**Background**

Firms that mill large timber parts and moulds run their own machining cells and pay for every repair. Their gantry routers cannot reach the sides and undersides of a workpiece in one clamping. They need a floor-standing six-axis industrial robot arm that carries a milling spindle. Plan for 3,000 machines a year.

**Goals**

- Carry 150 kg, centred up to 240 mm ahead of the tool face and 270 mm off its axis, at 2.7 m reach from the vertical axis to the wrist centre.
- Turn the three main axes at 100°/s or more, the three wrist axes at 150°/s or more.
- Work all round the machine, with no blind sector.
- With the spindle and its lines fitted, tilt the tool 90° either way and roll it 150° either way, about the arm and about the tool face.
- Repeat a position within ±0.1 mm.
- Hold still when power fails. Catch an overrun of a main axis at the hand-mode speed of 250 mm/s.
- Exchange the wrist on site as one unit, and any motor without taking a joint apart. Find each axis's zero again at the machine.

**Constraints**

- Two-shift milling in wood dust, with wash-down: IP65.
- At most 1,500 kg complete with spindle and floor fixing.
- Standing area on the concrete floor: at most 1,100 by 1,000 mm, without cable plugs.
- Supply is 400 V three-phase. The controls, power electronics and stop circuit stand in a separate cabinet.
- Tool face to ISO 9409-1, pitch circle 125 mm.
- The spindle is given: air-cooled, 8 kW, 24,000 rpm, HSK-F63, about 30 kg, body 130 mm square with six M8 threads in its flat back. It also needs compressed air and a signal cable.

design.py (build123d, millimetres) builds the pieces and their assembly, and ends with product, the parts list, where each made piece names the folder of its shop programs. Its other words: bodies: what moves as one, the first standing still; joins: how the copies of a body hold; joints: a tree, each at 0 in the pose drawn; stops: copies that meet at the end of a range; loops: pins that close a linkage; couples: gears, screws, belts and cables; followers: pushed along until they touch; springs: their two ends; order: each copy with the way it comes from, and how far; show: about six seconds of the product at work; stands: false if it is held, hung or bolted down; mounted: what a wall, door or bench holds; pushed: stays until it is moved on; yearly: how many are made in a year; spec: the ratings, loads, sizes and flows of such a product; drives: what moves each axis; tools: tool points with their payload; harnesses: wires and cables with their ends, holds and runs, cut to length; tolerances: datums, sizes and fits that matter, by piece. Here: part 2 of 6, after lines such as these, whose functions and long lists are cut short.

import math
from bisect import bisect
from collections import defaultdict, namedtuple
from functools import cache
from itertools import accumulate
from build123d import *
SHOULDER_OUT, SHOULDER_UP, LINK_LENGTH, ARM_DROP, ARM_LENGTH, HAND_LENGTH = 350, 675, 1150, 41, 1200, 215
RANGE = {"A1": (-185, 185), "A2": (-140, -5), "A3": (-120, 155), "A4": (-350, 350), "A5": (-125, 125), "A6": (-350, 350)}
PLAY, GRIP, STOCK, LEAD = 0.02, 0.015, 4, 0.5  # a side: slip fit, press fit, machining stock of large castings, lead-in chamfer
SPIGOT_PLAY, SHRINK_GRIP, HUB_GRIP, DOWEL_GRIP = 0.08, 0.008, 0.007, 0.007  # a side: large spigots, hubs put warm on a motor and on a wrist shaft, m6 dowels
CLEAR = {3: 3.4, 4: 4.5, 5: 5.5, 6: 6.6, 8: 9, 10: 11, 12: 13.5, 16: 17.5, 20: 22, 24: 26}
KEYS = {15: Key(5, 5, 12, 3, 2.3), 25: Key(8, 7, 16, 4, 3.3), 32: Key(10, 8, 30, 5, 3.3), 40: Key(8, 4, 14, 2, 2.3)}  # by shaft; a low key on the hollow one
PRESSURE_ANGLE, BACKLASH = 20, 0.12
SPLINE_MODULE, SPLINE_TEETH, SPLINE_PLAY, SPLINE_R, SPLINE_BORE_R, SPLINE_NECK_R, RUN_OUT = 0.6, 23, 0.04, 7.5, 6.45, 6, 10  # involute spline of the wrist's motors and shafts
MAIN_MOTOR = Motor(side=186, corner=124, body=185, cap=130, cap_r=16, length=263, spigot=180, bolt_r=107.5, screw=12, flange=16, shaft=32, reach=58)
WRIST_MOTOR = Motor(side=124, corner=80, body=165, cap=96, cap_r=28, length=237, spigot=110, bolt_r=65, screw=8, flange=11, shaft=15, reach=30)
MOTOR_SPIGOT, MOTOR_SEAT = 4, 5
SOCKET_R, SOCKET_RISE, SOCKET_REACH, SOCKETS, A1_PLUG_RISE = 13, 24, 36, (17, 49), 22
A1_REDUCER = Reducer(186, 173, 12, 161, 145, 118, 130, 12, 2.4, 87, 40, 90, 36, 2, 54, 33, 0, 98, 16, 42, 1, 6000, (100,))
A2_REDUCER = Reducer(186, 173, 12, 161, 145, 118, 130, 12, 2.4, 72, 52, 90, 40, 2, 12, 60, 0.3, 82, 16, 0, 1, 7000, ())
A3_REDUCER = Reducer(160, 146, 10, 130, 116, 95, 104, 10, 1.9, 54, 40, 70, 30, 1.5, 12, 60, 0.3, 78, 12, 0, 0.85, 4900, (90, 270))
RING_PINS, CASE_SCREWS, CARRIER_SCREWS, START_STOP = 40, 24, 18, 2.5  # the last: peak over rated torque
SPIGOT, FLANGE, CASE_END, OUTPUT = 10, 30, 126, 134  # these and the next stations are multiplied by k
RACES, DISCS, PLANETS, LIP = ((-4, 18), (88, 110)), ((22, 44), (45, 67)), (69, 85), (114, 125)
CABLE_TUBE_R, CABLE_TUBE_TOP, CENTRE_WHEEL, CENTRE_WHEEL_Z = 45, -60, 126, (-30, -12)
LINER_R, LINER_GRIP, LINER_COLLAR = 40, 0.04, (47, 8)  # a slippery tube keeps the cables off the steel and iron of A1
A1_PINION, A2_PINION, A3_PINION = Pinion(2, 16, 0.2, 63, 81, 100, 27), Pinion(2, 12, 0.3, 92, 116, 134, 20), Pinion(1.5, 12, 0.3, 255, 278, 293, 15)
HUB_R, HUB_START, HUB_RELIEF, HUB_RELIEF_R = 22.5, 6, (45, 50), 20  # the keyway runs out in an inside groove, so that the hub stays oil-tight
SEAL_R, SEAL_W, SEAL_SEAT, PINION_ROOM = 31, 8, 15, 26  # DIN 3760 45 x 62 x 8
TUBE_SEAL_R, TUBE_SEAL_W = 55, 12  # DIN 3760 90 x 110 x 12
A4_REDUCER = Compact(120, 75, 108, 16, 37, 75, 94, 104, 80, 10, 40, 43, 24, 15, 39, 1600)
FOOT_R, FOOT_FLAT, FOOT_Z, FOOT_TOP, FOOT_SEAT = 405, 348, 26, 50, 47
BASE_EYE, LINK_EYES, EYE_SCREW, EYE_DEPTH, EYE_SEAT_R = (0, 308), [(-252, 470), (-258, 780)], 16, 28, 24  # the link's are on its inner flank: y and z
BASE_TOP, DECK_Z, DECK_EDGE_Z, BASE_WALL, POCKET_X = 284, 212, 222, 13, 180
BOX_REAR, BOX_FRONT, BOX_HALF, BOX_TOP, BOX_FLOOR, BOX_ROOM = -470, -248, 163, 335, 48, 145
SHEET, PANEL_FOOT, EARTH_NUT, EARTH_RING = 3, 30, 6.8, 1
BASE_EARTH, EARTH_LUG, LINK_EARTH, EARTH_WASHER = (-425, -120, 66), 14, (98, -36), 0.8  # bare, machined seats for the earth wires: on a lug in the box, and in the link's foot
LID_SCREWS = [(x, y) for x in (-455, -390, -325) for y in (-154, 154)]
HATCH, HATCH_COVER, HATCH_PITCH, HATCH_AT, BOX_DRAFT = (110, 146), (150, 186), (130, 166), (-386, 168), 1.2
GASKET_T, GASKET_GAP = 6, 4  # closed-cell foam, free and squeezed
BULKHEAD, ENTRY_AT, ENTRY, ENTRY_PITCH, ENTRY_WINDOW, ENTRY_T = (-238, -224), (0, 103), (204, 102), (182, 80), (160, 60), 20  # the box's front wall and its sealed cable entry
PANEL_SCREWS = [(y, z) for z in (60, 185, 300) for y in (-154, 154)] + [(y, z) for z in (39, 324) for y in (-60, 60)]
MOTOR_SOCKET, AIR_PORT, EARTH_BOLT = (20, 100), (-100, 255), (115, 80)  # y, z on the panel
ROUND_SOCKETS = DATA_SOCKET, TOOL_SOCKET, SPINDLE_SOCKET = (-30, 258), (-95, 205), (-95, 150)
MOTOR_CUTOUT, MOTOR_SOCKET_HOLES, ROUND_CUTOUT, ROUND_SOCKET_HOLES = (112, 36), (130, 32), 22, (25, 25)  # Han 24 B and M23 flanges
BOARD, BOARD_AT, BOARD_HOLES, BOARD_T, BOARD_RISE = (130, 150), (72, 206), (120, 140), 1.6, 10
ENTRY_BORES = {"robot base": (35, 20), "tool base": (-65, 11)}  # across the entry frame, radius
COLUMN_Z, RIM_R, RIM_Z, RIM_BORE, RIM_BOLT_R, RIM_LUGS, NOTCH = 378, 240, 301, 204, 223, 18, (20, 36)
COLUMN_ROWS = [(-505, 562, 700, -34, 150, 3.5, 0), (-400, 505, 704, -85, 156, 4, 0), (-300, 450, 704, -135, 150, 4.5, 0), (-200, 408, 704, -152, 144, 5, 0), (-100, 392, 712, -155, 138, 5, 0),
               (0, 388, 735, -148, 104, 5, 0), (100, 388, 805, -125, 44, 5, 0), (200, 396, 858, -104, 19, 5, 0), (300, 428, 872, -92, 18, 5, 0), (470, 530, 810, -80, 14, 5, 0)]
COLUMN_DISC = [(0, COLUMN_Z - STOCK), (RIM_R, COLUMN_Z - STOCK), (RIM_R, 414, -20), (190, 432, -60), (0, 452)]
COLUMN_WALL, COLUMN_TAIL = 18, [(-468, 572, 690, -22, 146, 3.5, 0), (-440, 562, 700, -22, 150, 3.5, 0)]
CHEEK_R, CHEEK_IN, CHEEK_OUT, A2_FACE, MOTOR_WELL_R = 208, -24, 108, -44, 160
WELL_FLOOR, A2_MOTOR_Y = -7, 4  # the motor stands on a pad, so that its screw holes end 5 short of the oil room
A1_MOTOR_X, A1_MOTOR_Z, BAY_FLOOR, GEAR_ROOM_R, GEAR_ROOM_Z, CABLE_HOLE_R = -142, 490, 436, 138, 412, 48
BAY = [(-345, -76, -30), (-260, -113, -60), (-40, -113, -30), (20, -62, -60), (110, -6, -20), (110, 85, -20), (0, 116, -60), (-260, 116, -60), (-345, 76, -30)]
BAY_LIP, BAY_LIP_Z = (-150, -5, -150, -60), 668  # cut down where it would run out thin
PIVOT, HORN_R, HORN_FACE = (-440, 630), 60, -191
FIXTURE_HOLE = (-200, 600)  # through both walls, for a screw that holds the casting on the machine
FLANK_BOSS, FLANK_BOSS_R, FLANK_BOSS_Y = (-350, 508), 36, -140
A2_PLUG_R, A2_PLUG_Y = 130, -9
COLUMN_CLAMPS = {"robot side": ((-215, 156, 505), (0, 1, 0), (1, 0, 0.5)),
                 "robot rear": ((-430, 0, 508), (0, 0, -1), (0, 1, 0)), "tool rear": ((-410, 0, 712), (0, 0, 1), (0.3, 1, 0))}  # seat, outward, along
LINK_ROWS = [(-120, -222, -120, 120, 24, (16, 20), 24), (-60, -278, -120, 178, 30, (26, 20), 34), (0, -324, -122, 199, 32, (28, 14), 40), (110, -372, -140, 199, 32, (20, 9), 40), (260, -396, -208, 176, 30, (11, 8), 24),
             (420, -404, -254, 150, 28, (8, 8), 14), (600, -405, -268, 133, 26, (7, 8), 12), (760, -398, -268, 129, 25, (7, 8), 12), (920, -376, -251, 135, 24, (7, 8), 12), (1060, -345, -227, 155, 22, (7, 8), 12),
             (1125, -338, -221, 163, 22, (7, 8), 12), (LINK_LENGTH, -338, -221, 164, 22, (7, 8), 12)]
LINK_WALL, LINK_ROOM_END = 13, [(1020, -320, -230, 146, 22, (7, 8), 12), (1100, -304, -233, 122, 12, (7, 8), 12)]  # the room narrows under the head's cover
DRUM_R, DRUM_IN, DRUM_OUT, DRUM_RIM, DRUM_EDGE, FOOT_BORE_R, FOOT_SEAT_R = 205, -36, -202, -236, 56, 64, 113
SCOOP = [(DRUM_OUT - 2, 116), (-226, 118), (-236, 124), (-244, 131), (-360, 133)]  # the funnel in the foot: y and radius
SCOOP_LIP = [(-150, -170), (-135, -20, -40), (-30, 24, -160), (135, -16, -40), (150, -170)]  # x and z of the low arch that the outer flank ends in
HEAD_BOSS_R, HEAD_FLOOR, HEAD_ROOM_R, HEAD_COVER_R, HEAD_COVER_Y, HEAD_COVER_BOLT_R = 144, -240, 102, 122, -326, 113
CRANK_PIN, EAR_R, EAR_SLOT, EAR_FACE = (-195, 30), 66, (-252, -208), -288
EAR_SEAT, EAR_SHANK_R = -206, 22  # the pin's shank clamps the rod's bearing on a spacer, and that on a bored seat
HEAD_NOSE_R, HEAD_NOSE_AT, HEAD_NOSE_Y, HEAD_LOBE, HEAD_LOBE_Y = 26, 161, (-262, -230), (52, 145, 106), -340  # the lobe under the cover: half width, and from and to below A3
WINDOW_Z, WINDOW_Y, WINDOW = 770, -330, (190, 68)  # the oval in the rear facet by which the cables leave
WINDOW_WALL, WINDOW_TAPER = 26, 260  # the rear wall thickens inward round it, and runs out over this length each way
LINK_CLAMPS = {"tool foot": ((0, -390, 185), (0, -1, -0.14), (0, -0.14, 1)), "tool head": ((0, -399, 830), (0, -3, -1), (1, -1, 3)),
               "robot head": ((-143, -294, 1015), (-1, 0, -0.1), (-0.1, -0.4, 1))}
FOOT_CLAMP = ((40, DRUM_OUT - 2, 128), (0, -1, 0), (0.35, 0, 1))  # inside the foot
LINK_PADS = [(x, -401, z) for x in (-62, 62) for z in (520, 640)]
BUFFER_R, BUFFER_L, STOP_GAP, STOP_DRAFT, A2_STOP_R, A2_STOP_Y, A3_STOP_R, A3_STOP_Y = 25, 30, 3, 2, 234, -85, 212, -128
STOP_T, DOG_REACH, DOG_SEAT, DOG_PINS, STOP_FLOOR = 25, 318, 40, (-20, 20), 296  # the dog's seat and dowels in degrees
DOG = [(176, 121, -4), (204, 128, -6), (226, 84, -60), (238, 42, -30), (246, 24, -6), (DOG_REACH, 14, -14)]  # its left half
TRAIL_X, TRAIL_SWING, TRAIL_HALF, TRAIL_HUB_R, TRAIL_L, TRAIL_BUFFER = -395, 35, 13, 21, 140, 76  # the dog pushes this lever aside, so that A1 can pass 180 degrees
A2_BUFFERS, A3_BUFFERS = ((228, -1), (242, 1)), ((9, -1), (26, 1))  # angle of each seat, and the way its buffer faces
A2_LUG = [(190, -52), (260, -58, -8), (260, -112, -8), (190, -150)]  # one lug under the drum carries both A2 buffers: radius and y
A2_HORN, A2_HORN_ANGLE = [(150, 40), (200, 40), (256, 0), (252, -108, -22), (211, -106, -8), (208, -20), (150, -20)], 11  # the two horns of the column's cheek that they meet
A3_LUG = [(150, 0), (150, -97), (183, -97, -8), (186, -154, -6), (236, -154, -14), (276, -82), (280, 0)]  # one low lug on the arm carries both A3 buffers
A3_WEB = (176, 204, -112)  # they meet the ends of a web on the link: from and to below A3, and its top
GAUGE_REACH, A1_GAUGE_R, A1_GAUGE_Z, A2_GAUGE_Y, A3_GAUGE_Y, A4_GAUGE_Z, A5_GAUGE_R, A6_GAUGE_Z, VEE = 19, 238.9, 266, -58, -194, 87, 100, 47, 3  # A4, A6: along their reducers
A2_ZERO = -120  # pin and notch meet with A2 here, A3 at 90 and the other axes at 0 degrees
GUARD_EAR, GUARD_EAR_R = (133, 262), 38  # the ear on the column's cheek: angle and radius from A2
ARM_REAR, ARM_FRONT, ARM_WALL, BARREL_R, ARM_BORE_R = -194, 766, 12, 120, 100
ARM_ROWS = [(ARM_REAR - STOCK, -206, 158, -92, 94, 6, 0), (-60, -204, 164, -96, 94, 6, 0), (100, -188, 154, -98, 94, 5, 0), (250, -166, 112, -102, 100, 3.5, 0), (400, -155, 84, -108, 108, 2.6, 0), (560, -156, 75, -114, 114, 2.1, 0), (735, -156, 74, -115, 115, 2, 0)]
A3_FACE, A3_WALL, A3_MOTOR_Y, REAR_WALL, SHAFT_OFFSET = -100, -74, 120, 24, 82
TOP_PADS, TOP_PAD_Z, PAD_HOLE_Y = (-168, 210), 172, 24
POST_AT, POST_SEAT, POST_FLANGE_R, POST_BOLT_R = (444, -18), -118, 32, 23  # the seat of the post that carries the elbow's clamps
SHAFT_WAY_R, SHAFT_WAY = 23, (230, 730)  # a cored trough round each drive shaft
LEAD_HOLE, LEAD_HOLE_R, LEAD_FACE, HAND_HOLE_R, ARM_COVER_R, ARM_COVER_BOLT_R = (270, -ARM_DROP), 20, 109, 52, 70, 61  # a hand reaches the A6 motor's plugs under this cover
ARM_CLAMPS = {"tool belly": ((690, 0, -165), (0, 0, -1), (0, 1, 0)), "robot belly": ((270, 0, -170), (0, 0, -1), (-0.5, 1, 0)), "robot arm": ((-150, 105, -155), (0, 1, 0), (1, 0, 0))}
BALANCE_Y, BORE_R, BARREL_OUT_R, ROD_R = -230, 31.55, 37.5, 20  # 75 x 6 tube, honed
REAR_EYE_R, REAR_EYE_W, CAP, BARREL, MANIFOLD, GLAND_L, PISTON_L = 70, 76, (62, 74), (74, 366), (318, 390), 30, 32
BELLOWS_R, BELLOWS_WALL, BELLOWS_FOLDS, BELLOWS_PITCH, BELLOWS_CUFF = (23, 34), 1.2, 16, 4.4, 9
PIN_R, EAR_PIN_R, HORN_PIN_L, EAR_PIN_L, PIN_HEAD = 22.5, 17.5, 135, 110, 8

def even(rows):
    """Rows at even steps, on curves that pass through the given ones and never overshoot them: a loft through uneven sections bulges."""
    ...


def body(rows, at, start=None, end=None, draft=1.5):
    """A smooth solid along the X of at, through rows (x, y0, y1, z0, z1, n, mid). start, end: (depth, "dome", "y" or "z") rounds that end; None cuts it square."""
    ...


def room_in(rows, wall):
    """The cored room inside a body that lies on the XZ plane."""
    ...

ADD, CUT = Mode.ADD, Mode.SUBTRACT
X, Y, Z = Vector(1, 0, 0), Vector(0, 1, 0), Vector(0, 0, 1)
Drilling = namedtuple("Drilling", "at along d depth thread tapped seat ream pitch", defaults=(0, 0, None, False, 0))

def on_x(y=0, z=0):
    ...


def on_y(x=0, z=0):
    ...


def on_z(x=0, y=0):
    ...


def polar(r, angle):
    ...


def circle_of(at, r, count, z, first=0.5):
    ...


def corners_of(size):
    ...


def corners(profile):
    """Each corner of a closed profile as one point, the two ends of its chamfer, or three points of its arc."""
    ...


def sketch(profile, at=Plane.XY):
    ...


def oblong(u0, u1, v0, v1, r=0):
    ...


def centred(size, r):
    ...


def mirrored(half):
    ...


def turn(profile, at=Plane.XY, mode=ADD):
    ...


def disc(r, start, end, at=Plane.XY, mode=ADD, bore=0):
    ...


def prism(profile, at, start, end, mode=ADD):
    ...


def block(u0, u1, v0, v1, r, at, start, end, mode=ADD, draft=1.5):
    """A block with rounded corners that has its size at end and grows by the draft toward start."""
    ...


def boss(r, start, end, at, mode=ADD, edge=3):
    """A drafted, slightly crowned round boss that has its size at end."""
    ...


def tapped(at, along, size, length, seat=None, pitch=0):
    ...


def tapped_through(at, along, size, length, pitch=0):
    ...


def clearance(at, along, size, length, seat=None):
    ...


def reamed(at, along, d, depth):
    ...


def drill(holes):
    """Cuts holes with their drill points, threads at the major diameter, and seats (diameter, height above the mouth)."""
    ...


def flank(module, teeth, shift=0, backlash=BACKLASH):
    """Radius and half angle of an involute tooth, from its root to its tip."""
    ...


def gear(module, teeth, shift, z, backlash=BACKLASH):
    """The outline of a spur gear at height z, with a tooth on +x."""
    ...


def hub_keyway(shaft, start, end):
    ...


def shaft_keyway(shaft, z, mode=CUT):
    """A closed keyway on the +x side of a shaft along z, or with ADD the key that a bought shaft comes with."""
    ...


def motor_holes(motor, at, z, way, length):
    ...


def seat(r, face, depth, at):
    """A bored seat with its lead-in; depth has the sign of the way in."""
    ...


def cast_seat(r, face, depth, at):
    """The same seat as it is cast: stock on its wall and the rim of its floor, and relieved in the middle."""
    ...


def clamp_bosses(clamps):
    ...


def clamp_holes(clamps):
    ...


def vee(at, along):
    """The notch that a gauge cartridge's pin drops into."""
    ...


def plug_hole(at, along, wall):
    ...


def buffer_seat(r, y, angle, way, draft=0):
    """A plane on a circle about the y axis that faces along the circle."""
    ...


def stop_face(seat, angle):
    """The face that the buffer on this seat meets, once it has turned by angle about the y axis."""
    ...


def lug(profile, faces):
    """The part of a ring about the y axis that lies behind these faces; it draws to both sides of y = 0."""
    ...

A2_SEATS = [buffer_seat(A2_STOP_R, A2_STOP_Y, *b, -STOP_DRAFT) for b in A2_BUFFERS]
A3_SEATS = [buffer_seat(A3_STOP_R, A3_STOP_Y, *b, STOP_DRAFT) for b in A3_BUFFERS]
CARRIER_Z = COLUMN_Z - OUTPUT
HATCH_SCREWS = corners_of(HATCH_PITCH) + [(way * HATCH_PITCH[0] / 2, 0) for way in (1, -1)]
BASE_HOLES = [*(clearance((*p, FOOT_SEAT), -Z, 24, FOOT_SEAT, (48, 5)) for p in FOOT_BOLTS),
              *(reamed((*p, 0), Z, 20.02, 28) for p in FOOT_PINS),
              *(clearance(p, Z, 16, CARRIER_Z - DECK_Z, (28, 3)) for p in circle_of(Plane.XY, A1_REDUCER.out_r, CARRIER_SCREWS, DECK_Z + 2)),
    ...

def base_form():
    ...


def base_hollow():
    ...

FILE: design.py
def make_base():
    with BuildPart() as base:
        add(base_form())
        add(base_hollow(), mode=CUT)
        disc(FOOT_R + 20, -10, 0, mode=CUT)
        prism(oblong(-200, 200, 0, 400), Plane.YZ, BOX_REAR - 20, BOX_REAR, CUT)
        prism(oblong(-500, -200, -200, 200), Plane.XY, BOX_TOP, BOX_TOP + 10, CUT)
        prism(oblong(-100, 100, 0, 100), Plane.YZ, FOOT_R - 2, FOOT_R + 5, CUT)  # where the gate is milled off
        seat(A1_REDUCER.hub_r, CARRIER_Z + 5, -5, Plane.XY)
        disc(TRAIL_HUB_R, RIM_Z, RIM_Z + 5, on_z(TRAIL_X), CUT)
        drill(BASE_HOLES)
    return base.part


def lid_flat():
    with BuildSketch() as flat:
        add(sketch(oblong(BOX_REAR, BOX_FRONT, -BOX_HALF, BOX_HALF, 6)))
        with Locations(LID_SCREWS):
            Circle(CLEAR[6] / 2, mode=CUT)
    return flat.sketch


def make_box_lid():
    with BuildPart() as lid:
        extrude(lid_flat(), SHEET)
    return lid.part


def hatch_flat():
    with BuildSketch() as flat:
        RectangleRounded(*HATCH_COVER, 6)
        with Locations(HATCH_SCREWS):
            Circle(CLEAR[6] / 2, mode=CUT)
    return flat.sketch


def make_box_hatch():
    with BuildPart() as hatch:
        extrude(hatch_flat(), SHEET)
    return hatch.part


GASKETS = {"Panel gasket": (oblong(-BOX_HALF, BOX_HALF, PANEL_FOOT, BOX_TOP, 6), oblong(-BOX_ROOM, BOX_ROOM, BOX_FLOOR, BOX_TOP - 22, 10), PANEL_SCREWS),
           "Hatch gasket": (centred(HATCH_COVER, 6), centred(HATCH, 20), HATCH_SCREWS), "Entry gasket": (centred(ENTRY, 6), centred(ENTRY_WINDOW, 20), corners_of(ENTRY_PITCH))}


def gasket_flat(outline, opening, holes):
    outer, inner = sketch(outline), sketch(opening)
    with BuildSketch() as flat:
        add(outer)
        add(inner, mode=CUT)
        with Locations(holes):
            Circle(CLEAR[6] / 2, mode=CUT)
    return flat.sketch


def make_gasket(name):
    with BuildPart() as gasket:
        extrude(gasket_flat(*GASKETS[name]), GASKET_T, dir=Z)
    return gasket.part


def make_cable_entry():
    """A split frame whose rubber inserts seal and grip both bundles."""
    with BuildPart() as frame:
        prism(centred(ENTRY, 6), Plane.XY, 0, ENTRY_T)
        for u, r in ENTRY_BORES.values():
            disc(r, 0, ENTRY_T, on_z(u), CUT)
        drill([clearance((*p, ENTRY_T), -Z, 6, ENTRY_T) for p in corners_of(ENTRY_PITCH)])
    return frame.part


TRAIL_HOLES = [Drilling(Vector(0, 0, STOP_T), -Z, 20.5, STOP_T + 1)]
STOP_PIN = [(0, -27), (10 + GRIP, -27, 1), (10 + GRIP, STOP_T + 0.5), (15, STOP_T + 0.5), (15, STOP_T + 6, 1), (0, STOP_T + 6)]


def trailing_stop_flat():
    with BuildSketch() as flat:
        Circle(TRAIL_HUB_R)
        add(sketch(mirrored([(0, TRAIL_HALF), (TRAIL_L, TRAIL_HALF, 1 - TRAIL_HALF)])[::-1]))
    return flat.sketch


def make_trailing_stop():
    with BuildPart() as lever:
        extrude(trailing_stop_flat(), STOP_T)
        drill(TRAIL_HOLES)
    return lever.part


def around(centre, size):
    return [(centre[0] + u, centre[1] + v) for u, v in corners_of(size)]


SOCKET_SCREWS = around(MOTOR_SOCKET, MOTOR_SOCKET_HOLES) + [p for centre in ROUND_SOCKETS for p in around(centre, ROUND_SOCKET_HOLES)]
PANEL_HOLES = [tapped_through((*p, SHEET), -Z, 3, SHEET) for p in around(BOARD_AT, BOARD_HOLES) + SOCKET_SCREWS]


def panel_flat():
    with BuildSketch() as flat:
        add(sketch(oblong(-BOX_HALF, BOX_HALF, PANEL_FOOT, BOX_TOP, 6)))
        with Locations(PANEL_SCREWS):
            Circle(CLEAR[6] / 2, mode=CUT)
        with Locations(MOTOR_SOCKET):
            RectangleRounded(*MOTOR_CUTOUT, 3, mode=CUT)
        with Locations(*ROUND_SOCKETS):
            Circle(ROUND_CUTOUT / 2, mode=CUT)
        with Locations(AIR_PORT):
            Circle(6.25, mode=CUT)
        with Locations(EARTH_BOLT):
            Circle(CLEAR[8] / 2, mode=CUT)
    return flat.sketch


def make_connector_panel():
    with BuildPart() as panel:
        extrude(panel_flat(), SHEET)
        drill(PANEL_HOLES)
    return panel.part


def make_resolver_board():
    with BuildPart() as board:
        with BuildSketch():
            Rectangle(*BOARD)
            with Locations(corners_of(BOARD_HOLES)):
                Circle(1.6, mode=CUT)
        extrude(amount=BOARD_T)
    return board.part


# ---- Column
A2_AXIS, A1_MOTOR_AXIS, PIVOT_AXIS = on_y(SHOULDER_OUT, SHOULDER_UP), on_z(A1_MOTOR_X), on_y(*PIVOT)
HORN_PIN_END = BALANCE_Y - REAR_EYE_W / 2 - 1 + HORN_PIN_L
A1_PLUGS = [tapped_through((x, y, BAY_FLOOR), -Z, 16, 27, 1.5) for x, y in ((95, 25), (20, 88))]  # above the oil
A2_PLUGS = [plug_hole((SHOULDER_OUT, A2_PLUG_Y, SHOULDER_UP + way * A2_PLUG_R), -Y, 25)._replace(seat=(26, 3)) for way in (-1, 1)]
RIM_HOLES = [clearance(p, Z, 12, COLUMN_Z - RIM_Z) for p in circle_of(Plane.XY, RIM_BOLT_R, RIM_LUGS, RIM_Z)]
DOG_POINTS = [polar(RIM_BOLT_R, a) for a in DOG_PINS]
RIM_PIN_HOLES = [reamed((*p, RIM_Z + STOP_T), Z, 16, 28) for p in DOG_POINTS]
DOG_HOLES = [*(clearance((h.at.X, h.at.Y, STOP_T), -Z, 12, STOP_T) for h in RIM_HOLES[:2] + RIM_HOLES[-2:]), *(reamed((*p, STOP_T), -Z, 16.02, STOP_T + 1) for p in DOG_POINTS)]
FIXTURE_HOLES = [Drilling(Vector(FIXTURE_HOLE[0], 156 * way, FIXTURE_HOLE[1]), Y * -way, 8.5, 36) for way in (1, -1)]
COLUMN_HOLES = [*(tapped(p, Z, 12, 16) for p in circle_of(Plane.XY, RIM_BOLT_R, RIM_LUGS, COLUMN_Z)),
                *(tapped(p, Z, 12, 23) for p in circle_of(Plane.XY, A1_REDUCER.bolt_r, CASE_SCREWS, COLUMN_Z)),
                *(tapped(p, Y, 12, 23) for p in circle_of(A2_AXIS, A2_REDUCER.bolt_r, CASE_SCREWS, A2_FACE)),
                *motor_holes(MAIN_MOTOR, A1_MOTOR_AXIS, A1_MOTOR_Z, -1, 22), *motor_holes(MAIN_MOTOR, A2_AXIS, A2_MOTOR_Y, -1, 22),
                tapped((PIVOT[0], HORN_PIN_END, PIVOT[1]), Y, 12, 20),
                *A1_PLUGS, *A2_PLUGS, *clamp_holes(COLUMN_CLAMPS.values())]


@cache
def rim_form():
    with BuildPart() as form:
        turn([(RIM_BORE, COLUMN_Z + 3), (RIM_R + 1, COLUMN_Z + 3), (RIM_R - 1, RIM_Z - 3), (RIM_BORE + 3, RIM_Z - 3)])
        for k in range(RIM_LUGS):
            top, half = RIM_Z + (NOTCH[1] if 1 < k < RIM_LUGS - 1 else STOP_T - 3), NOTCH[0] / 2
            prism([(-half - 2, RIM_Z - 5), (half + 2, RIM_Z - 5), (half, top, -6), (-half, top, -6)], Plane.YZ.rotated((0, 0, k * 360 / RIM_LUGS)), RIM_BORE - 10, RIM_R + 10, CUT)
    return form.part


def make_stop_rim():
    with BuildPart() as rim:
        add(rim_form())
        disc(RIM_R + 10, RIM_Z, COLUMN_Z, mode=Mode.INTERSECT)
        prism([(0, 0), polar(2 * RIM_R, -DOG_SEAT), polar(2 * RIM_R, DOG_SEAT)], Plane.XY, RIM_Z, RIM_Z + STOP_T, CUT)
        drill(RIM_HOLES + RIM_PIN_HOLES)
    return rim.part


def make_stop_dog():
    with BuildPart() as dog:
        prism(mirrored(DOG), Plane.XY, 0, STOP_T)
        drill(DOG_HOLES)
    return dog.part


@cache
def column_form():
    horns = []
    for seat_plane, (_, way), limit in zip(A2_SEATS, A2_BUFFERS, RANGE["A2"][::-1]):
        face = stop_face(seat_plane, limit + 90)
        back = math.degrees(math.atan2(face.origin.Z, face.origin.X)) + way * A2_HORN_ANGLE
        horns.append(Pos(A2_AXIS.origin) * lug(A2_HORN, [face, buffer_seat(A2_STOP_R, A2_STOP_Y, back, way, 15)]))
    with BuildPart() as form:
        add(body(COLUMN_ROWS, start=(65, "z"), at=Plane.XZ))
        turn(COLUMN_DISC, Plane.XY.rotated((0, 0, 45)))
        fillet(form.edges(Select.NEW), 12)
        flange = A2_REDUCER.flange_r
        turn([(0, A2_FACE - STOCK), (flange - 1, A2_FACE - STOCK), (flange, CHEEK_IN, -3), (CHEEK_R - 1, CHEEK_IN, -5), (CHEEK_R, 0), (CHEEK_R - 4, CHEEK_OUT, -22), (0, CHEEK_OUT)], A2_AXIS)
        boss(HORN_R, -60, HORN_FACE - 3, PIVOT_AXIS)
        boss(PIN_R - 4, HORN_FACE - 6, HORN_PIN_END - 4, PIVOT_AXIS, CUT)
        add(horns)
        for y in (FLANK_BOSS_Y, 20):
            boss(FLANK_BOSS_R, 0, y, on_y(*FLANK_BOSS), edge=8)
        for way in (1, -1):
            block(CHEEK_R - 70, GUARD_EAR[1] + GUARD_EAR_R, -GUARD_EAR_R, GUARD_EAR_R, GUARD_EAR_R - 2, Plane(A2_AXIS.origin, buffer_seat(1, 0, GUARD_EAR[0], 1).x_dir, Y), 0, way * 10)
        clamp_bosses(COLUMN_CLAMPS.values())
        turn([(0, WELL_FLOOR), (MOTOR_WELL_R, WELL_FLOOR, -10), (MOTOR_WELL_R + 18, WELL_FLOOR + 18, -10), (MOTOR_WELL_R + 23, CHEEK_OUT + 40), (0, CHEEK_OUT + 40)], A2_AXIS, CUT)
        block(1 - PAD_HALF, PAD_HALF - 1, 1 - PAD_HALF, PAD_HALF - 1, 12, A2_AXIS, WELL_FLOOR - 1, A2_MOTOR_Y + 3)
        cast_seat(A2_REDUCER.body_r, A2_FACE, SPIGOT + 1, A2_AXIS)
    return form.part


@cache
def column_hollow():
    with BuildPart() as hollow:
        room_in([*COLUMN_TAIL, *COLUMN_ROWS[1:-1]], COLUMN_WALL)
        prism([(-478, 590), (-405, 590), (-372, 520), (-300, BAY_FLOOR), (275, BAY_FLOOR), (275, 880), (-478, 880)], Plane.XZ, -200, 200, Mode.INTERSECT)
        disc(CHEEK_R - 12, -200, 200, A2_AXIS, CUT)
        disc(HORN_R - 12, -200, HORN_PIN_END + 36, PIVOT_AXIS, CUT)
        prism(BAY, Plane.XY, A1_MOTOR_Z + 20, 900)
        prism(oblong(*BAY_LIP), Plane.XY, BAY_LIP_Z, 900)
        prism(oblong(0.5 - PAD_HALF, PAD_HALF - 0.5, 0.5 - PAD_HALF, PAD_HALF - 0.5, 12), A1_MOTOR_AXIS, BAY_FLOOR - 1, A1_MOTOR_Z + 3, CUT)
        prism(oblong(-72, 72, -72, 72, 20), A1_MOTOR_AXIS, GEAR_ROOM_Z - 1, A1_MOTOR_Z - 24)
        wide = A1_REDUCER.body_r - STOCK
        turn([(0, COLUMN_Z - 14), (wide, COLUMN_Z - 14), (wide, COLUMN_Z + 8), (GEAR_ROOM_R, COLUMN_Z + 8), (GEAR_ROOM_R, GEAR_ROOM_Z, -4), (CABLE_HOLE_R, GEAR_ROOM_Z), (CABLE_HOLE_R, BAY_FLOOR + 5), (0, BAY_FLOOR + 5)])
    return hollow.part


PAD_HALF = MAIN_MOTOR.side / 2 + 1
MOTOR_PAD = oblong(-PAD_HALF, PAD_HALF, -PAD_HALF, PAD_HALF, 10)


def make_column():
    with BuildPart() as column:
        add(column_form())
        add(column_hollow(), mode=CUT)
        disc(RIM_R + 5, COLUMN_Z - 20, COLUMN_Z, mode=CUT)
        seat(A1_REDUCER.body_r, COLUMN_Z, SPIGOT + 1, Plane.XY)
        seat(TUBE_SEAL_R, GEAR_ROOM_Z, TUBE_SEAL_W, Plane.XY)
        disc(A2_REDUCER.flange_r + 3, A2_FACE - 10, A2_FACE, A2_AXIS, CUT)
        seat(A2_REDUCER.body_r, A2_FACE, SPIGOT + 1, A2_AXIS)
        for at, face, depth in ((A1_MOTOR_AXIS, A1_MOTOR_Z, A1_PINION.end + 1), (A2_AXIS, A2_MOTOR_Y, A2_MOTOR_Y - A2_FACE)):
            prism(MOTOR_PAD, at, face, face + 5, CUT)
            seat(MAIN_MOTOR.spigot / 2, face, -MOTOR_SEAT, at)
            seat(SEAL_R, face - MOTOR_SEAT, MOTOR_SEAT - SEAL_SEAT, at)
            disc(PINION_ROOM, face - depth, face, at, CUT)
        disc(HORN_R + 8, HORN_FACE - 10, HORN_FACE, PIVOT_AXIS, CUT)
        seat(PIN_R + PLAY, HORN_FACE, HORN_PIN_END - HORN_FACE, PIVOT_AXIS)
        drill(COLUMN_HOLES + FIXTURE_HOLES)
    return column.part


# ---- Link arm
FOOT_AXIS, HEAD_AXIS, EAR_AXIS = on_y(), on_y(0, LINK_LENGTH), on_y(*CRANK_PIN)
A2_OUTPUT, A3_OUTPUT = A2_FACE - OUTPUT, A3_FACE - OUTPUT * A3_REDUCER.k
A2_GAUGE_WAY = Z.rotate(Axis.Y, -90 - A2_ZERO)
A2_GAUGE = tapped_through(A2_GAUGE_WAY * DRUM_R + Y * A2_GAUGE_Y, -A2_GAUGE_WAY, 8, 15)
A3_GAUGE = tapped_through((0, A3_GAUGE_Y, LINK_LENGTH + A3_REDUCER.body_r + GAUGE_REACH), -Z, 8, 15)
HEAD_FACE_R, DRUM_FLOOR = A3_REDUCER.body_r + 2, A2_OUTPUT + 5
FOOT_CLAMP_HOLE = tapped_through(Vector(FOOT_CLAMP[0]) + Y * (DRUM_FLOOR - SCOOP[0][0]), -Y, 10, DRUM_FLOOR - SCOOP[0][0])
DRUM_DRAIN = Drilling(Vector(0, DRUM_FLOOR, -146), -Y, 8.5, DRUM_FLOOR - DRUM_RIM + 3)  # shows a leak of the reducer's seal
LINK_HOLES = [*(clearance(p, Y, 16, A2_OUTPUT - DRUM_OUT) for p in circle_of(FOOT_AXIS, A2_REDUCER.out_r, CARRIER_SCREWS, DRUM_OUT)),
              *(clearance(p, Y, 12, A3_OUTPUT - HEAD_FLOOR) for p in circle_of(HEAD_AXIS, A3_REDUCER.out_r, CARRIER_SCREWS, HEAD_FLOOR)),
              *(tapped(p, Y, 6, 11) for p in circle_of(HEAD_AXIS, HEAD_COVER_BOLT_R, 3, HEAD_COVER_Y, 0.25)),
              tapped((CRANK_PIN[0], EAR_FACE + EAR_PIN_L, CRANK_PIN[1]), Y, 12, 25),
              *(tapped(p, Y, 10, 18, (26, 8)) for p in LINK_PADS),
              *(tapped(s.origin, -s.z_dir, 10, 16) for s in A2_SEATS),
              *(tapped_through((0, *p), -Y, EYE_SCREW, EYE_DEPTH + 1) for p in LINK_EYES), tapped((LINK_EARTH[0], DRUM_OUT, LINK_EARTH[1]), Y, 8, 16.5)._replace(depth=18.5),
              *clamp_holes(LINK_CLAMPS.values()), FOOT_CLAMP_HOLE, DRUM_DRAIN, A2_GAUGE, A3_GAUGE]
CENTRE_HOLES = [Drilling(Vector(0, HEAD_FLOOR, LINK_LENGTH), Y, 25, 30)]


def link_profile(row, way=1, wall=0):
    """The edges of a section's front half, or with way -1 its rear half; with wall, those of the room inside."""
    z, outer, inner, half, lean, (crown, edge), blend = row
    bead = (WINDOW_WALL - wall) * max(1 - ((z - WINDOW_Z) / WINDOW_TAPER) ** 2, 0) ** 2 if wall and way < 0 else 0
    outer, inner, half = outer + wall, inner - wall, half - wall - bead
    profile = [(0, outer), ((half - lean) / 2, outer + crown / 4), (half - lean, outer + crown, -edge), (half, inner - crown, -blend), (half / 2, inner - crown / 4), (0, inner)]
    (ridge,), (bulge,), out, back, (swell,), (spine,) = ([Vector(way * p.X, p.Y, z) for p in corner] for corner in corners(profile))
    return [Edge.make_bezier(ridge, bulge, out[0]), Edge.make_three_point_arc(*out), Edge.make_line(out[2], back[0]), Edge.make_three_point_arc(*back), Edge.make_bezier(back[2], swell, spine)]


def link_loft(rows, wall=0):
    return Solid.make_loft([Wire(link_profile(row, 1, wall) + link_profile(row, -1, wall)[::-1]) for row in even(rows)])


@cache
def link_form():
    x, z = CRANK_PIN
    with BuildPart() as ear:
        prism([(0, z - EAR_R - 10), (x - 2 * EAR_R, z - EAR_R + 6, -EAR_R + 4), (-130, 290), (0, 296)], Plane.XZ, 100, 320)
        prism([(0, EAR_FACE - 10), (-300, EAR_FACE - 1), (-300, -172), (0, -163)], Plane.XY, -100, 400, Mode.INTERSECT)
        split(bisect_by=Plane((0, -163, 150), z_dir=(-0.06, 1, 0.6)), keep=Keep.BOTTOM)
    with BuildPart() as web:
        for way in (1, -1):
            block(-262, A3_WEB[2], -A3_WEB[1], -A3_WEB[0], 6, Plane.YZ, 0, way * 110, draft=1.2)
        for seat_plane, limit in zip(A3_SEATS, RANGE["A3"][::-1]):
            split(bisect_by=stop_face(seat_plane, limit - 90), keep=Keep.BOTTOM)
    stops = [lug(A2_LUG, A2_SEATS), Pos(HEAD_AXIS.origin) * web.part]
    with BuildPart() as form:
        add(link_loft(LINK_ROWS))
        turn([(0, DRUM_IN + 2), (DRUM_R, DRUM_IN + 2), (DRUM_R, DRUM_RIM, -DRUM_EDGE), (0, DRUM_RIM - 5)], FOOT_AXIS.rotated((0, 90, 0)))
        fillet(form.edges(Select.NEW), 16)
        revolve(Face(Wire(link_profile(LINK_ROWS[-1])).close()), Axis(HEAD_AXIS.origin, -Y), 180)
        add(ear.part)
        block(-176, -128, z - 22, z + 22, 14, Plane.YZ, -150, x - 22, draft=3)
        turn([(0, -250), (HEAD_BOSS_R + 1, -250), (HEAD_BOSS_R, A3_OUTPUT + 6), (0, A3_OUTPUT + 6)], HEAD_AXIS)
        for way in (1, -1):
            block(-240, A3_GAUGE_Y + 11, A3_GAUGE.at.Z - 14, A3_GAUGE.at.Z - 0.4, 3, Plane.YZ, 0, way * 14)
        add(stops)
        for y in HEAD_NOSE_Y:
            boss(HEAD_NOSE_R, sum(HEAD_NOSE_Y) / 2, y, on_y(0, LINK_LENGTH + HEAD_NOSE_AT), edge=6)
        for y, height in LINK_EYES:
            boss(EYE_SEAT_R + 2, y - 20, y - 0.8, on_y(0, height), edge=2)
        clamp_bosses(LINK_CLAMPS.values())
    return form.part

@cache
def link_hollow():
    x, z = CRANK_PIN
    with BuildPart() as mouth:
        turn([(0, SCOOP[0][0]), *((r, y) for y, r in SCOOP), (0, SCOOP[-1][0])], FOOT_AXIS.rotated((0, -90, 0)))
        prism(SCOOP_LIP, Plane.XZ, 100, 400, Mode.INTERSECT)
    with BuildPart() as hollow:
        add(link_loft(LINK_ROWS[1:-3] + LINK_ROOM_END, LINK_WALL))
        split(bisect_by=Plane.XY.offset(-24))
        disc(DRUM_R - 4, DRUM_OUT - 2, 0, FOOT_AXIS, CUT)
        prism(oblong(x - 90, x + 80, z - 190, z + 90, 30), Plane.XZ, 100, 14 - EAR_SLOT[0], CUT)
        disc(EAR_PIN_R + 25, -330, -100, EAR_AXIS, CUT)
        add(mouth.part)
        disc(FOOT_BORE_R - 3, DRUM_OUT - 8, A2_OUTPUT + 2, FOOT_AXIS)
        turn([(0, HEAD_FLOOR - 3), (HEAD_ROOM_R - 2, HEAD_FLOOR - 3), (HEAD_ROOM_R + 1, -370), (0, -370)], HEAD_AXIS)
        with BuildSketch(on_x(WINDOW_Y, WINDOW_Z).offset(-145)):
            Ellipse(WINDOW[0] / 2, WINDOW[1] / 2)
        extrude(amount=85)
        prism([(x - 90, z - 190), (x + 66, z - 190), (x + 46, z + 46, -40), (x - 5, z + 70), (x - 25, z + 150), (x - 90, z + 150)], Plane.XZ, -EAR_SLOT[1], -EAR_SLOT[0])
        prism([(x - 90, z - 190), (x + 66, z - 190), (x + 57, z - 84), (x - 90, z - 84)], Plane.XZ, -BALANCE_Y - BELLOWS_R[1] - 2, 300)  # room for the rod's bellows
        turn(oblong(HEAD_ROOM_R - 30, HEAD_ROOM_R + 28, HEAD_COVER_Y + 18, HEAD_FLOOR - 5, -6), HEAD_AXIS)
    return hollow.part


@cache
def link_drum_room():
    flange, case = A2_REDUCER.flange_r + 4, A2_REDUCER.body_r + 5
    with BuildPart() as room:
        turn([(0, DRUM_IN + 2), (flange, DRUM_IN + 2), (flange, -92, 3), (case, -92, 3), (case, A2_OUTPUT + 5, 2), (A2_REDUCER.hub_r - 2, A2_OUTPUT + 5), (A2_REDUCER.hub_r - 3, A2_OUTPUT + 2), (0, A2_OUTPUT + 2)], FOOT_AXIS)
    return room.part


def make_link_arm():
    with BuildPart() as link:
        add(link_form())
        add([link_hollow(), link_drum_room()], mode=CUT)
        disc(DRUM_R + 5, DRUM_IN, DRUM_IN + 5, FOOT_AXIS, CUT)
        seat(A2_REDUCER.hub_r, A2_OUTPUT + 5, -5, FOOT_AXIS)
        disc(FOOT_SEAT_R, DRUM_OUT - 8, DRUM_OUT, FOOT_AXIS, CUT)
        disc(FOOT_BORE_R, DRUM_OUT, A2_OUTPUT, FOOT_AXIS, CUT)
        disc(HEAD_FACE_R, A3_OUTPUT + 4, A3_OUTPUT + 15, HEAD_AXIS, CUT)
        seat(A3_REDUCER.hub_r, A3_OUTPUT + 4, -4, HEAD_AXIS)
        disc(HEAD_ROOM_R - 10, HEAD_FLOOR - 8, HEAD_FLOOR, HEAD_AXIS, CUT)
        disc(HEAD_COVER_R + 0.5, -380, HEAD_COVER_Y, HEAD_AXIS, CUT)
        disc(EAR_PIN_R + 10, EAR_FACE - 30, EAR_FACE, EAR_AXIS, CUT)
        seat(EAR_SHANK_R + PLAY, EAR_FACE, EAR_SEAT - EAR_FACE, EAR_AXIS)
        disc(EAR_PIN_R + PLAY, EAR_SEAT, EAR_FACE + EAR_PIN_L, EAR_AXIS, CUT)
        half, low, high = HEAD_LOBE
        prism(oblong(-half, half, LINK_LENGTH - low, LINK_LENGTH - high, 10), Plane.XZ, -HEAD_LOBE_Y, 380, CUT)
        drill(LINK_HOLES + CENTRE_HOLES)
    return link.part


def head_cover_flat():
    with BuildSketch() as flat:
        Circle(HEAD_COVER_R)
        with PolarLocations(HEAD_COVER_BOLT_R, 3, 30):
            Circle(CLEAR[6] / 2, mode=CUT)
    return flat.sketch


def make_head_cover():
    with BuildPart() as cover:
        extrude(head_cover_flat(), SHEET)
    return cover.part


# ---- Arm
A3_AXIS, A4_AXIS = on_y(), on_x(0, -ARM_DROP)
SHAFT_AXES = [on_x(0, s * SHAFT_OFFSET - ARM_DROP) for s in (1, -1)]
WRIST_BOLTS = circle_of(on_x(), A4_REDUCER.bolt_r, A4_REDUCER.bolts, 0)
LONG_BOLTS, SHORT_BOLTS = [p for k, p in enumerate(WRIST_BOLTS) if k % 4 != 1], WRIST_BOLTS[1::4]
ARM_HOLES = [*(tapped(p, Y, 10, 22) for p in circle_of(A3_AXIS, A3_REDUCER.bolt_r, CASE_SCREWS, A3_FACE)),
             *motor_holes(MAIN_MOTOR, A3_AXIS, A3_MOTOR_Y, -1, 22),
             *(h for at in SHAFT_AXES for h in motor_holes(WRIST_MOTOR, at, ARM_REAR, 1, 16)),
             *(tapped(p + (ARM_FRONT, 0, -ARM_DROP), -X, 8, 20) for p in LONG_BOLTS),
             *(tapped((x, y, TOP_PAD_Z), -Z, 10, 19) for x in TOP_PADS for y in (-PAD_HOLE_Y, PAD_HOLE_Y)),
             *(tapped(p, Y, 8, 14) for p in circle_of(on_y(*POST_AT), POST_BOLT_R, 4, POST_SEAT)),
             *(tapped(s.origin, -s.z_dir, 10, 16) for s in A3_SEATS),
             *(tapped(p, -Y, 6, 11) for p in circle_of(on_y(*LEAD_HOLE), ARM_COVER_BOLT_R, 4, LEAD_FACE)),
             *clamp_holes(ARM_CLAMPS.values())]


@cache
def arm_form():
    stop = lug(A3_LUG, A3_SEATS)
    with BuildPart() as form:
        add(body(ARM_ROWS, at=Plane.XZ))
        turn([(0, 520), (106, 520), (BARREL_R, 600, -200), (BARREL_R, ARM_FRONT + STOCK), (0, ARM_FRONT + STOCK)], A4_AXIS.rotated((45, 0, 0)))
        turn([(0, 0), (A3_REDUCER.flange_r + 10, 0), (A3_REDUCER.flange_r + 1, A3_FACE - STOCK), (0, A3_FACE - STOCK)], A3_AXIS)
        turn([(0, 40), (MAIN_MOTOR.corner + 6, 40), (MAIN_MOTOR.corner + 2, A3_MOTOR_Y + STOCK), (0, A3_MOTOR_Y + STOCK)], A3_AXIS)
        fillet(form.edges(Select.NEW), 8)
        for x in TOP_PADS:
            for way in (1, -1):
                block(x - 20, x + 20, 90, TOP_PAD_Z + 3, 3, Plane.XZ, 0, way * (PAD_HOLE_Y + 16))
        turn([(0, -50), (POST_FLANGE_R + 26, -50), (POST_FLANGE_R, POST_SEAT - 2), (0, POST_SEAT - 2)], on_y(*POST_AT))
        add(stop)
        boss(ARM_COVER_R, 70, LEAD_FACE + 2, on_y(*LEAD_HOLE))
        clamp_bosses(ARM_CLAMPS.values())
        cast_seat(A3_REDUCER.body_r, A3_FACE, SPIGOT - 1, A3_AXIS)
    return form.part


@cache
def arm_hollow():
    with BuildPart() as hollow:
        room_in(ARM_ROWS, ARM_WALL)
        prism(oblong(-300, 300, -300, 300), Plane.YZ, ARM_REAR - 20, ARM_REAR + REAR_WALL, CUT)
        turn([(0, A3_WALL), (124, A3_WALL), (132, -66), (175, -66), (175, -120), (0, -120)], A3_AXIS, CUT)
        turn([(90, 130), (90, 90), (118, 90), (126, 82), (126, 130)], A3_AXIS, CUT)
        prism(oblong(ARM_REAR, TOP_PADS[0] + 20, 138, 200), Plane.XZ, -120, 120, CUT)
        disc(ARM_BORE_R - 3, 650, ARM_FRONT + STOCK, A4_AXIS)
        disc(MAIN_MOTOR.spigot / 2 - STOCK, 50, A3_MOTOR_Y + STOCK, A3_AXIS)
        disc(HAND_HOLE_R, 50, LEAD_FACE + 6, on_y(*LEAD_HOLE))
        for at in SHAFT_AXES:
            disc(WRIST_MOTOR.spigot / 2 - STOCK, ARM_REAR - STOCK, ARM_REAR + REAR_WALL + 5, at)
            disc(SHAFT_WAY_R, *SHAFT_WAY, at)
    return hollow.part


def make_arm_housing():
    with BuildPart() as arm:
        add(arm_form())
        add(arm_hollow(), mode=CUT)
        prism(oblong(-300, 300, -300, 300), Plane.YZ, ARM_REAR, ARM_FRONT, Mode.INTERSECT)
        seat(ARM_BORE_R, ARM_FRONT, -40, A4_AXIS)
        for at in SHAFT_AXES:
            seat(WRIST_MOTOR.spigot / 2, ARM_REAR, REAR_WALL + 1, at)
        disc(A3_REDUCER.flange_r + 5, A3_FACE - 10, A3_FACE, A3_AXIS, CUT)
        seat(A3_REDUCER.body_r, A3_FACE, SPIGOT - 1, A3_AXIS)
        seat(SEAL_R, A3_FACE + SPIGOT, SEAL_W, A3_AXIS)
        disc(PINION_ROOM, A3_FACE, A3_WALL + 2, A3_AXIS, CUT)
        prism(oblong(-200, 330, -200, 200), Plane.XZ, -A3_MOTOR_Y - 10, -A3_MOTOR_Y, CUT)
        seat(MAIN_MOTOR.spigot / 2, A3_MOTOR_Y, -MOTOR_SEAT, A3_AXIS)
        disc(ARM_COVER_R + 2, LEAD_FACE, LEAD_FACE + 6, on_y(*LEAD_HOLE), CUT)
        prism(oblong(-200, 240, -50, 50), Plane.XY, TOP_PAD_Z, TOP_PAD_Z + 20, CUT)
        disc(POST_FLANGE_R + 3, POST_SEAT - 5, POST_SEAT, on_y(*POST_AT), CUT)
        drill(ARM_HOLES)
    return arm.part


def arm_cover_flat():
    """The A6 plugs pass its hole one by one, before the split grommet goes in."""
    with BuildSketch() as flat:
        Circle(ARM_COVER_R)
        Circle(LEAD_HOLE_R, mode=CUT)
        with PolarLocations(ARM_COVER_BOLT_R, 4, 45):
            Circle(CLEAR[6] / 2, mode=CUT)
    return flat.sketch


def make_arm_cover():
    with BuildPart() as cover:
        extrude(arm_cover_flat(), SHEET)
    return cover.part


# ---- Servomotors: z = 0 is the flange, the shaft points to +z
def octagon(width, cut):
    return [(u, v, cut) for u, v, _ in oblong(-width / 2, width / 2, -width / 2, width / 2)]


def motor_rooms(m):
    """Radii of the stator, the rotor and the brake."""
    return 0.44 * m.side, 0.27 * m.side, 0.42 * m.cap


def make_motor_housing(m):
    stator, _, brake = motor_rooms(m)
    with BuildPart() as housing:
        prism(octagon(m.side, m.side - m.corner * math.sqrt(2)), Plane.XY, -m.flange, 0)
        relief = m.side - (m.bolt_r - 0.9 * m.screw) * math.sqrt(2)
        prism(octagon(m.side, relief), Plane.XY, -2.5 * m.flange, -m.flange)
        seam = -0.6 * m.body
        for width, start, end in ((3, 2 * m.flange - m.body, seam - 1), (5, seam - 1, seam), (3, seam, -2.5 * m.flange)):
            prism(octagon(m.side - width, relief), Plane.XY, start, end)
        prism(octagon(m.side, relief), Plane.XY, -m.body, 2 * m.flange - m.body)
        prism(oblong(-m.cap / 2, m.cap / 2, -m.cap / 2, m.cap / 2, m.cap_r), Plane.XY, 8 - m.length, -m.body)
        turn([(0, 8 - m.length), (brake, 8 - m.length), (brake, -m.length, -4), (0, -m.length)])
        turn([(0, 0), (m.spigot / 2 - SPIGOT_PLAY, 0), (m.spigot / 2 - SPIGOT_PLAY, MOTOR_SPIGOT, LEAD), (0, MOTOR_SPIGOT)])
        disc(stator, 14 - m.body, -24, mode=CUT)
        disc(brake, 14 - m.length, -m.body, mode=CUT)
        disc(m.shaft / 2 + 3 + PLAY, -m.body, MOTOR_SPIGOT, mode=CUT)
        drill([clearance(p, -Z, m.screw, m.flange) for p in circle_of(Plane.XY, m.bolt_r, 4, 0)])
    return housing.part


def make_motor_stator(m):
    outer, rotor, _ = motor_rooms(m)
    with BuildPart() as stator:
        disc(outer, 34 - m.body, -44, bore=rotor + 1)
        turn(oblong(rotor + 4, outer - 5, 17 - m.body, -27, 5))
    return stator.part


def make_motor_rotor(m):
    _, r, _ = motor_rooms(m)
    with BuildPart() as rotor:
        turn([(0, 0), (m.shaft / 2, 0), (m.shaft / 2, m.reach, 1), (0, m.reach)])
        disc(m.shaft / 2 + 3, 16 - m.length, HUB_START)
        disc(m.shaft / 2 + 8, 14.05 - m.body, -24.05)
        disc(r, 34 - m.body, -44)
        if m is MAIN_MOTOR:
            shaft_keyway(m.shaft, HUB_START + 4 + KEYS[m.shaft].length / 2, ADD)
        else:
            spline_on(HUB_START, m.reach)
    return rotor.part


def make_motor_brake(m):
    return make_ring(m.shaft / 2 + 3.3, motor_rooms(m)[2], -m.body - 26, -m.body)


def make_motor_resolver(m):
    return make_ring(m.shaft / 2 + 3.3, m.shaft / 2 + 17, 14 - m.length, 32 - m.length)


def make_motor_socket():
    """An angled M23 socket that can be turned on its foot; its mouth faces +x."""
    with BuildPart() as socket:
        turn([(0, 0), (SOCKET_R + 1, 0), (SOCKET_R + 1, SOCKET_RISE + SOCKET_R + 1, -6), (0, SOCKET_RISE + SOCKET_R + 1)])
        disc(SOCKET_R - 1.5, 0, SOCKET_REACH, on_x(0, SOCKET_RISE))
    return socket.part


STRAIGHT_SOCKET, STRAIGHT_SOCKET_Y = [(0, 0), (SOCKET_R + 1, 0), (SOCKET_R + 1, 4), (SOCKET_R - 1.5, 4), (SOCKET_R - 1.5, SOCKET_RISE, 1), (0, SOCKET_RISE)], (20, -20)  # M23, on the A6 motor's cap


# ---- Main reducers
def oil_ports(r):
    return [tapped((*polar(r.body_r - 1, a), sum(PLANETS) / 2 * r.k), polar(-1, a), 16, 14, (23, 2), 1.5)._replace(depth=r.body_r - r.pin_r + 8) for a in r.ports]


def case_notch(r):
    if r is A1_REDUCER:
        return vee((0, -r.body_r, COLUMN_Z - A1_GAUGE_Z), Y)
    return vee((0, r.flange_r, A2_FACE - A2_GAUGE_Y) if r is A2_REDUCER else (0, r.body_r, A3_FACE - A3_GAUGE_Y), -Y)


def make_reducer_case(r):
    k, step, planets = r.k, r.race_r - 8, r.crank_r + flank(r.module, r.planet, -r.shift)[-1][0] + 1.2
    with BuildPart() as case:
        turn([(r.race_r, -SPIGOT * k), (r.body_r - SPIGOT_PLAY, -SPIGOT * k, LEAD), (r.body_r - SPIGOT_PLAY, -6.5), (r.body_r - 2.5, -6.5), (r.body_r - 2.5, -2.5), (r.body_r - SPIGOT_PLAY, -2.5), (r.body_r - SPIGOT_PLAY, 0),
              (r.flange_r, 0, 1), (r.flange_r, FLANGE * k, 1), (r.body_r, FLANGE * k), (r.body_r, CASE_END * k, 2), (r.race_r, CASE_END * k), (r.race_r, RACES[1][0] * k),
              (step, RACES[1][0] * k), (step, PLANETS[1] * k), (planets, PLANETS[1] * k), (planets, (DISCS[1][1] + 1) * k), (r.pin_r, (DISCS[1][1] + 1) * k), (r.pin_r, (DISCS[0][0] - 1) * k), (step, (DISCS[0][0] - 1) * k), (step, RACES[0][1] * k), (r.race_r, RACES[0][1] * k)])
        with BuildSketch(Plane.XY.offset((DISCS[0][0] - 1) * k)):
            with PolarLocations(r.pin_r, RING_PINS):
                Circle(r.pin_d / 2)
        extrude(amount=(DISCS[1][1] - DISCS[0][0] + 2) * k)
        drill([clearance(p, Z, r.screw, FLANGE * k) for p in circle_of(Plane.XY, r.bolt_r, CASE_SCREWS, 0)] + oil_ports(r) + [case_notch(r)])
    return case.part


def carrier_holes(r):
    return [tapped(p, -Z, r.out_screw, 1.75 * r.out_screw) for p in circle_of(Plane.XY, r.out_r, CARRIER_SCREWS, OUTPUT * r.k)]


def make_reducer_carrier(r):
    k, hub = r.k, r.hub_r - PLAY
    with BuildPart() as carrier:
        disc(hub, -8 * k, 20 * k, bore=centre_room(r) - 2)
        disc(hub + 6, -8 * k, RACES[0][0] * k - PLAY, bore=hub - 5)
        turn([(0, 86 * k), (hub, 86 * k), (hub, OUTPUT * k, LEAD), (0, OUTPUT * k)])
        disc(hub + 6, RACES[1][1] * k + PLAY, (LIP[0] - 1) * k, bore=hub - 5)
        with BuildSketch(Plane.XY.offset(20 * k)):
            with PolarLocations(r.post_r, 3, 60):
                Circle(r.post_d / 2)
        extrude(amount=66 * k)
        with BuildSketch(Plane.XY.offset(-4 * k)):
            with PolarLocations(r.crank_r, 3):
                Circle(0.3 * r.crank_d + PLAY)
        extrude(amount=98 * k, mode=CUT)
        if r.bore:
            disc(CABLE_TUBE_R, CABLE_TUBE_TOP, 90 * k)
            disc(CABLE_TUBE_R + 3, CENTRE_WHEEL_Z[0] - 3, CENTRE_WHEEL_Z[0] - 2 * PLAY)
            turn([(0, CABLE_TUBE_TOP), (r.bore + LEAD, CABLE_TUBE_TOP), (r.bore, CABLE_TUBE_TOP + 2), (r.bore, OUTPUT), (0, OUTPUT)], mode=CUT)
        else:
            disc(centre_room(r), 80 * k, 96 * k, mode=CUT)
        drill(carrier_holes(r))
    return carrier.part


def centre_room(r):
    return max(HUB_R, r.module * (r.sun + 2) / 2) + 5


def make_main_bearing(r):
    """An angular-contact ball bearing, with the groove between its rings."""
    width, mid = (RACES[0][1] - RACES[0][0]) * r.k, (r.hub_r + r.race_r) / 2
    with BuildPart() as bearing:
        disc(r.race_r, 0, width, bore=r.hub_r)
        for z in (0, width - 3):
            disc(mid + 3, z, z + 3, mode=CUT, bore=mid - 3)
    return bearing.part


def make_crankshaft(r):
    with BuildPart() as crank:
        disc(0.3 * r.crank_d, -4 * r.k + PLAY, 94 * r.k - PLAY)
        for way, (start, end) in zip((1, -1), DISCS):
            disc(r.crank_d / 2, start * r.k, end * r.k, on_z(way * r.throw))  # with its roller cage
        extrude(gear(r.module, r.planet, -r.shift, PLANETS[0] * r.k), (PLANETS[1] - PLANETS[0]) * r.k, dir=Z)
    return crank.part


def make_cycloid_disc(r, way):
    """39 lobes that roll on the 40 pins; way is the side to which its eccentrics stand."""
    points, count = [], 12 * (RING_PINS - 1)
    for i in range(count):
        angle = i * 360 / count
        path = Vector(polar(r.pin_r, angle)) - Vector(polar(way * r.throw, RING_PINS * angle))
        outward = Vector(polar(r.pin_r, angle)) - Vector(polar(way * r.throw * RING_PINS, RING_PINS * angle))
        points.append(path - outward.normalized() * (r.pin_d / 2 + 0.1))
    with BuildPart() as wheel:
        with BuildSketch():
            make_face([Edge.make_three_point_arc(points[i - 1], points[i], points[i + 1]) for i in range(0, count, 2)])
            Circle(centre_room(r), mode=CUT)
            with PolarLocations(r.crank_r, 3):
                Circle(r.crank_d / 2 + PLAY, mode=CUT)
            with PolarLocations(r.post_r, 3, 60):
                Circle(r.post_d / 2 + r.throw + 0.5, mode=CUT)
        extrude(amount=(DISCS[0][1] - DISCS[0][0]) * r.k, dir=Z)
    return wheel.part


def make_centre_gear():
    r = A1_REDUCER
    with BuildPart() as centre:
        disc(CABLE_TUBE_R + 6, CENTRE_WHEEL_Z[0], 86 - PLAY)
        extrude(gear(r.module, r.sun, 0, PLANETS[0]), PLANETS[1] - PLANETS[0], dir=Z)
        extrude(gear(A1_PINION.module, CENTRE_WHEEL, -A1_PINION.shift, CENTRE_WHEEL_Z[0]), CENTRE_WHEEL_Z[1] - CENTRE_WHEEL_Z[0], dir=Z)
        disc(CABLE_TUBE_R + 2 * PLAY, -40, 90, mode=CUT)
    return centre.part


LINER_END = DECK_Z - 4 - COLUMN_Z + CABLE_TUBE_TOP
CABLE_LINER = [(LINER_R, LINER_END, -1.4), (A1_REDUCER.bore + LINER_GRIP, LINER_END, LEAD), (A1_REDUCER.bore + LINER_GRIP, 0), (LINER_COLLAR[0], 0), (*LINER_COLLAR, -1), (LINER_R, LINER_COLLAR[1], -5)]
PINION_BORE_END = MAIN_MOTOR.reach + 1


def input_pinion_profile(p):
    tip, bore = flank(p.module, p.teeth, p.shift)[-1][0], MAIN_MOTOR.shaft / 2 - SHRINK_GRIP
    return [(0, PINION_BORE_END), (bore, PINION_BORE_END), (bore, HUB_START, LEAD), (HUB_R, HUB_START, LEAD), (HUB_R, p.hub_end, 2), (p.neck / 2, p.hub_end), (p.neck / 2, p.start), (tip, p.start), (tip, p.end), (0, p.end)]


def teeth_on(module, teeth, shift, start, end, backlash=BACKLASH):
    """Cuts the tooth gaps into a blank."""
    with BuildSketch(Plane.XY.offset(start)) as gaps:
        Circle(module * (teeth / 2 + 3))
        add(gear(module, teeth, shift, 0, backlash), mode=CUT)
    extrude(gaps.sketch, end - start, dir=Z, mode=CUT)


def spline_on(start, end):
    teeth_on(SPLINE_MODULE, SPLINE_TEETH, 0, start, end, SPLINE_PLAY)


def make_input_pinion(p):
    with BuildPart() as pinion:
        turn(input_pinion_profile(p))
        teeth_on(p.module, p.teeth, p.shift, p.start, p.end)
        disc(HUB_RELIEF_R, *HUB_RELIEF, mode=CUT)
        hub_keyway(MAIN_MOTOR.shaft, 0, HUB_RELIEF[0] + 1)
    return pinion.part
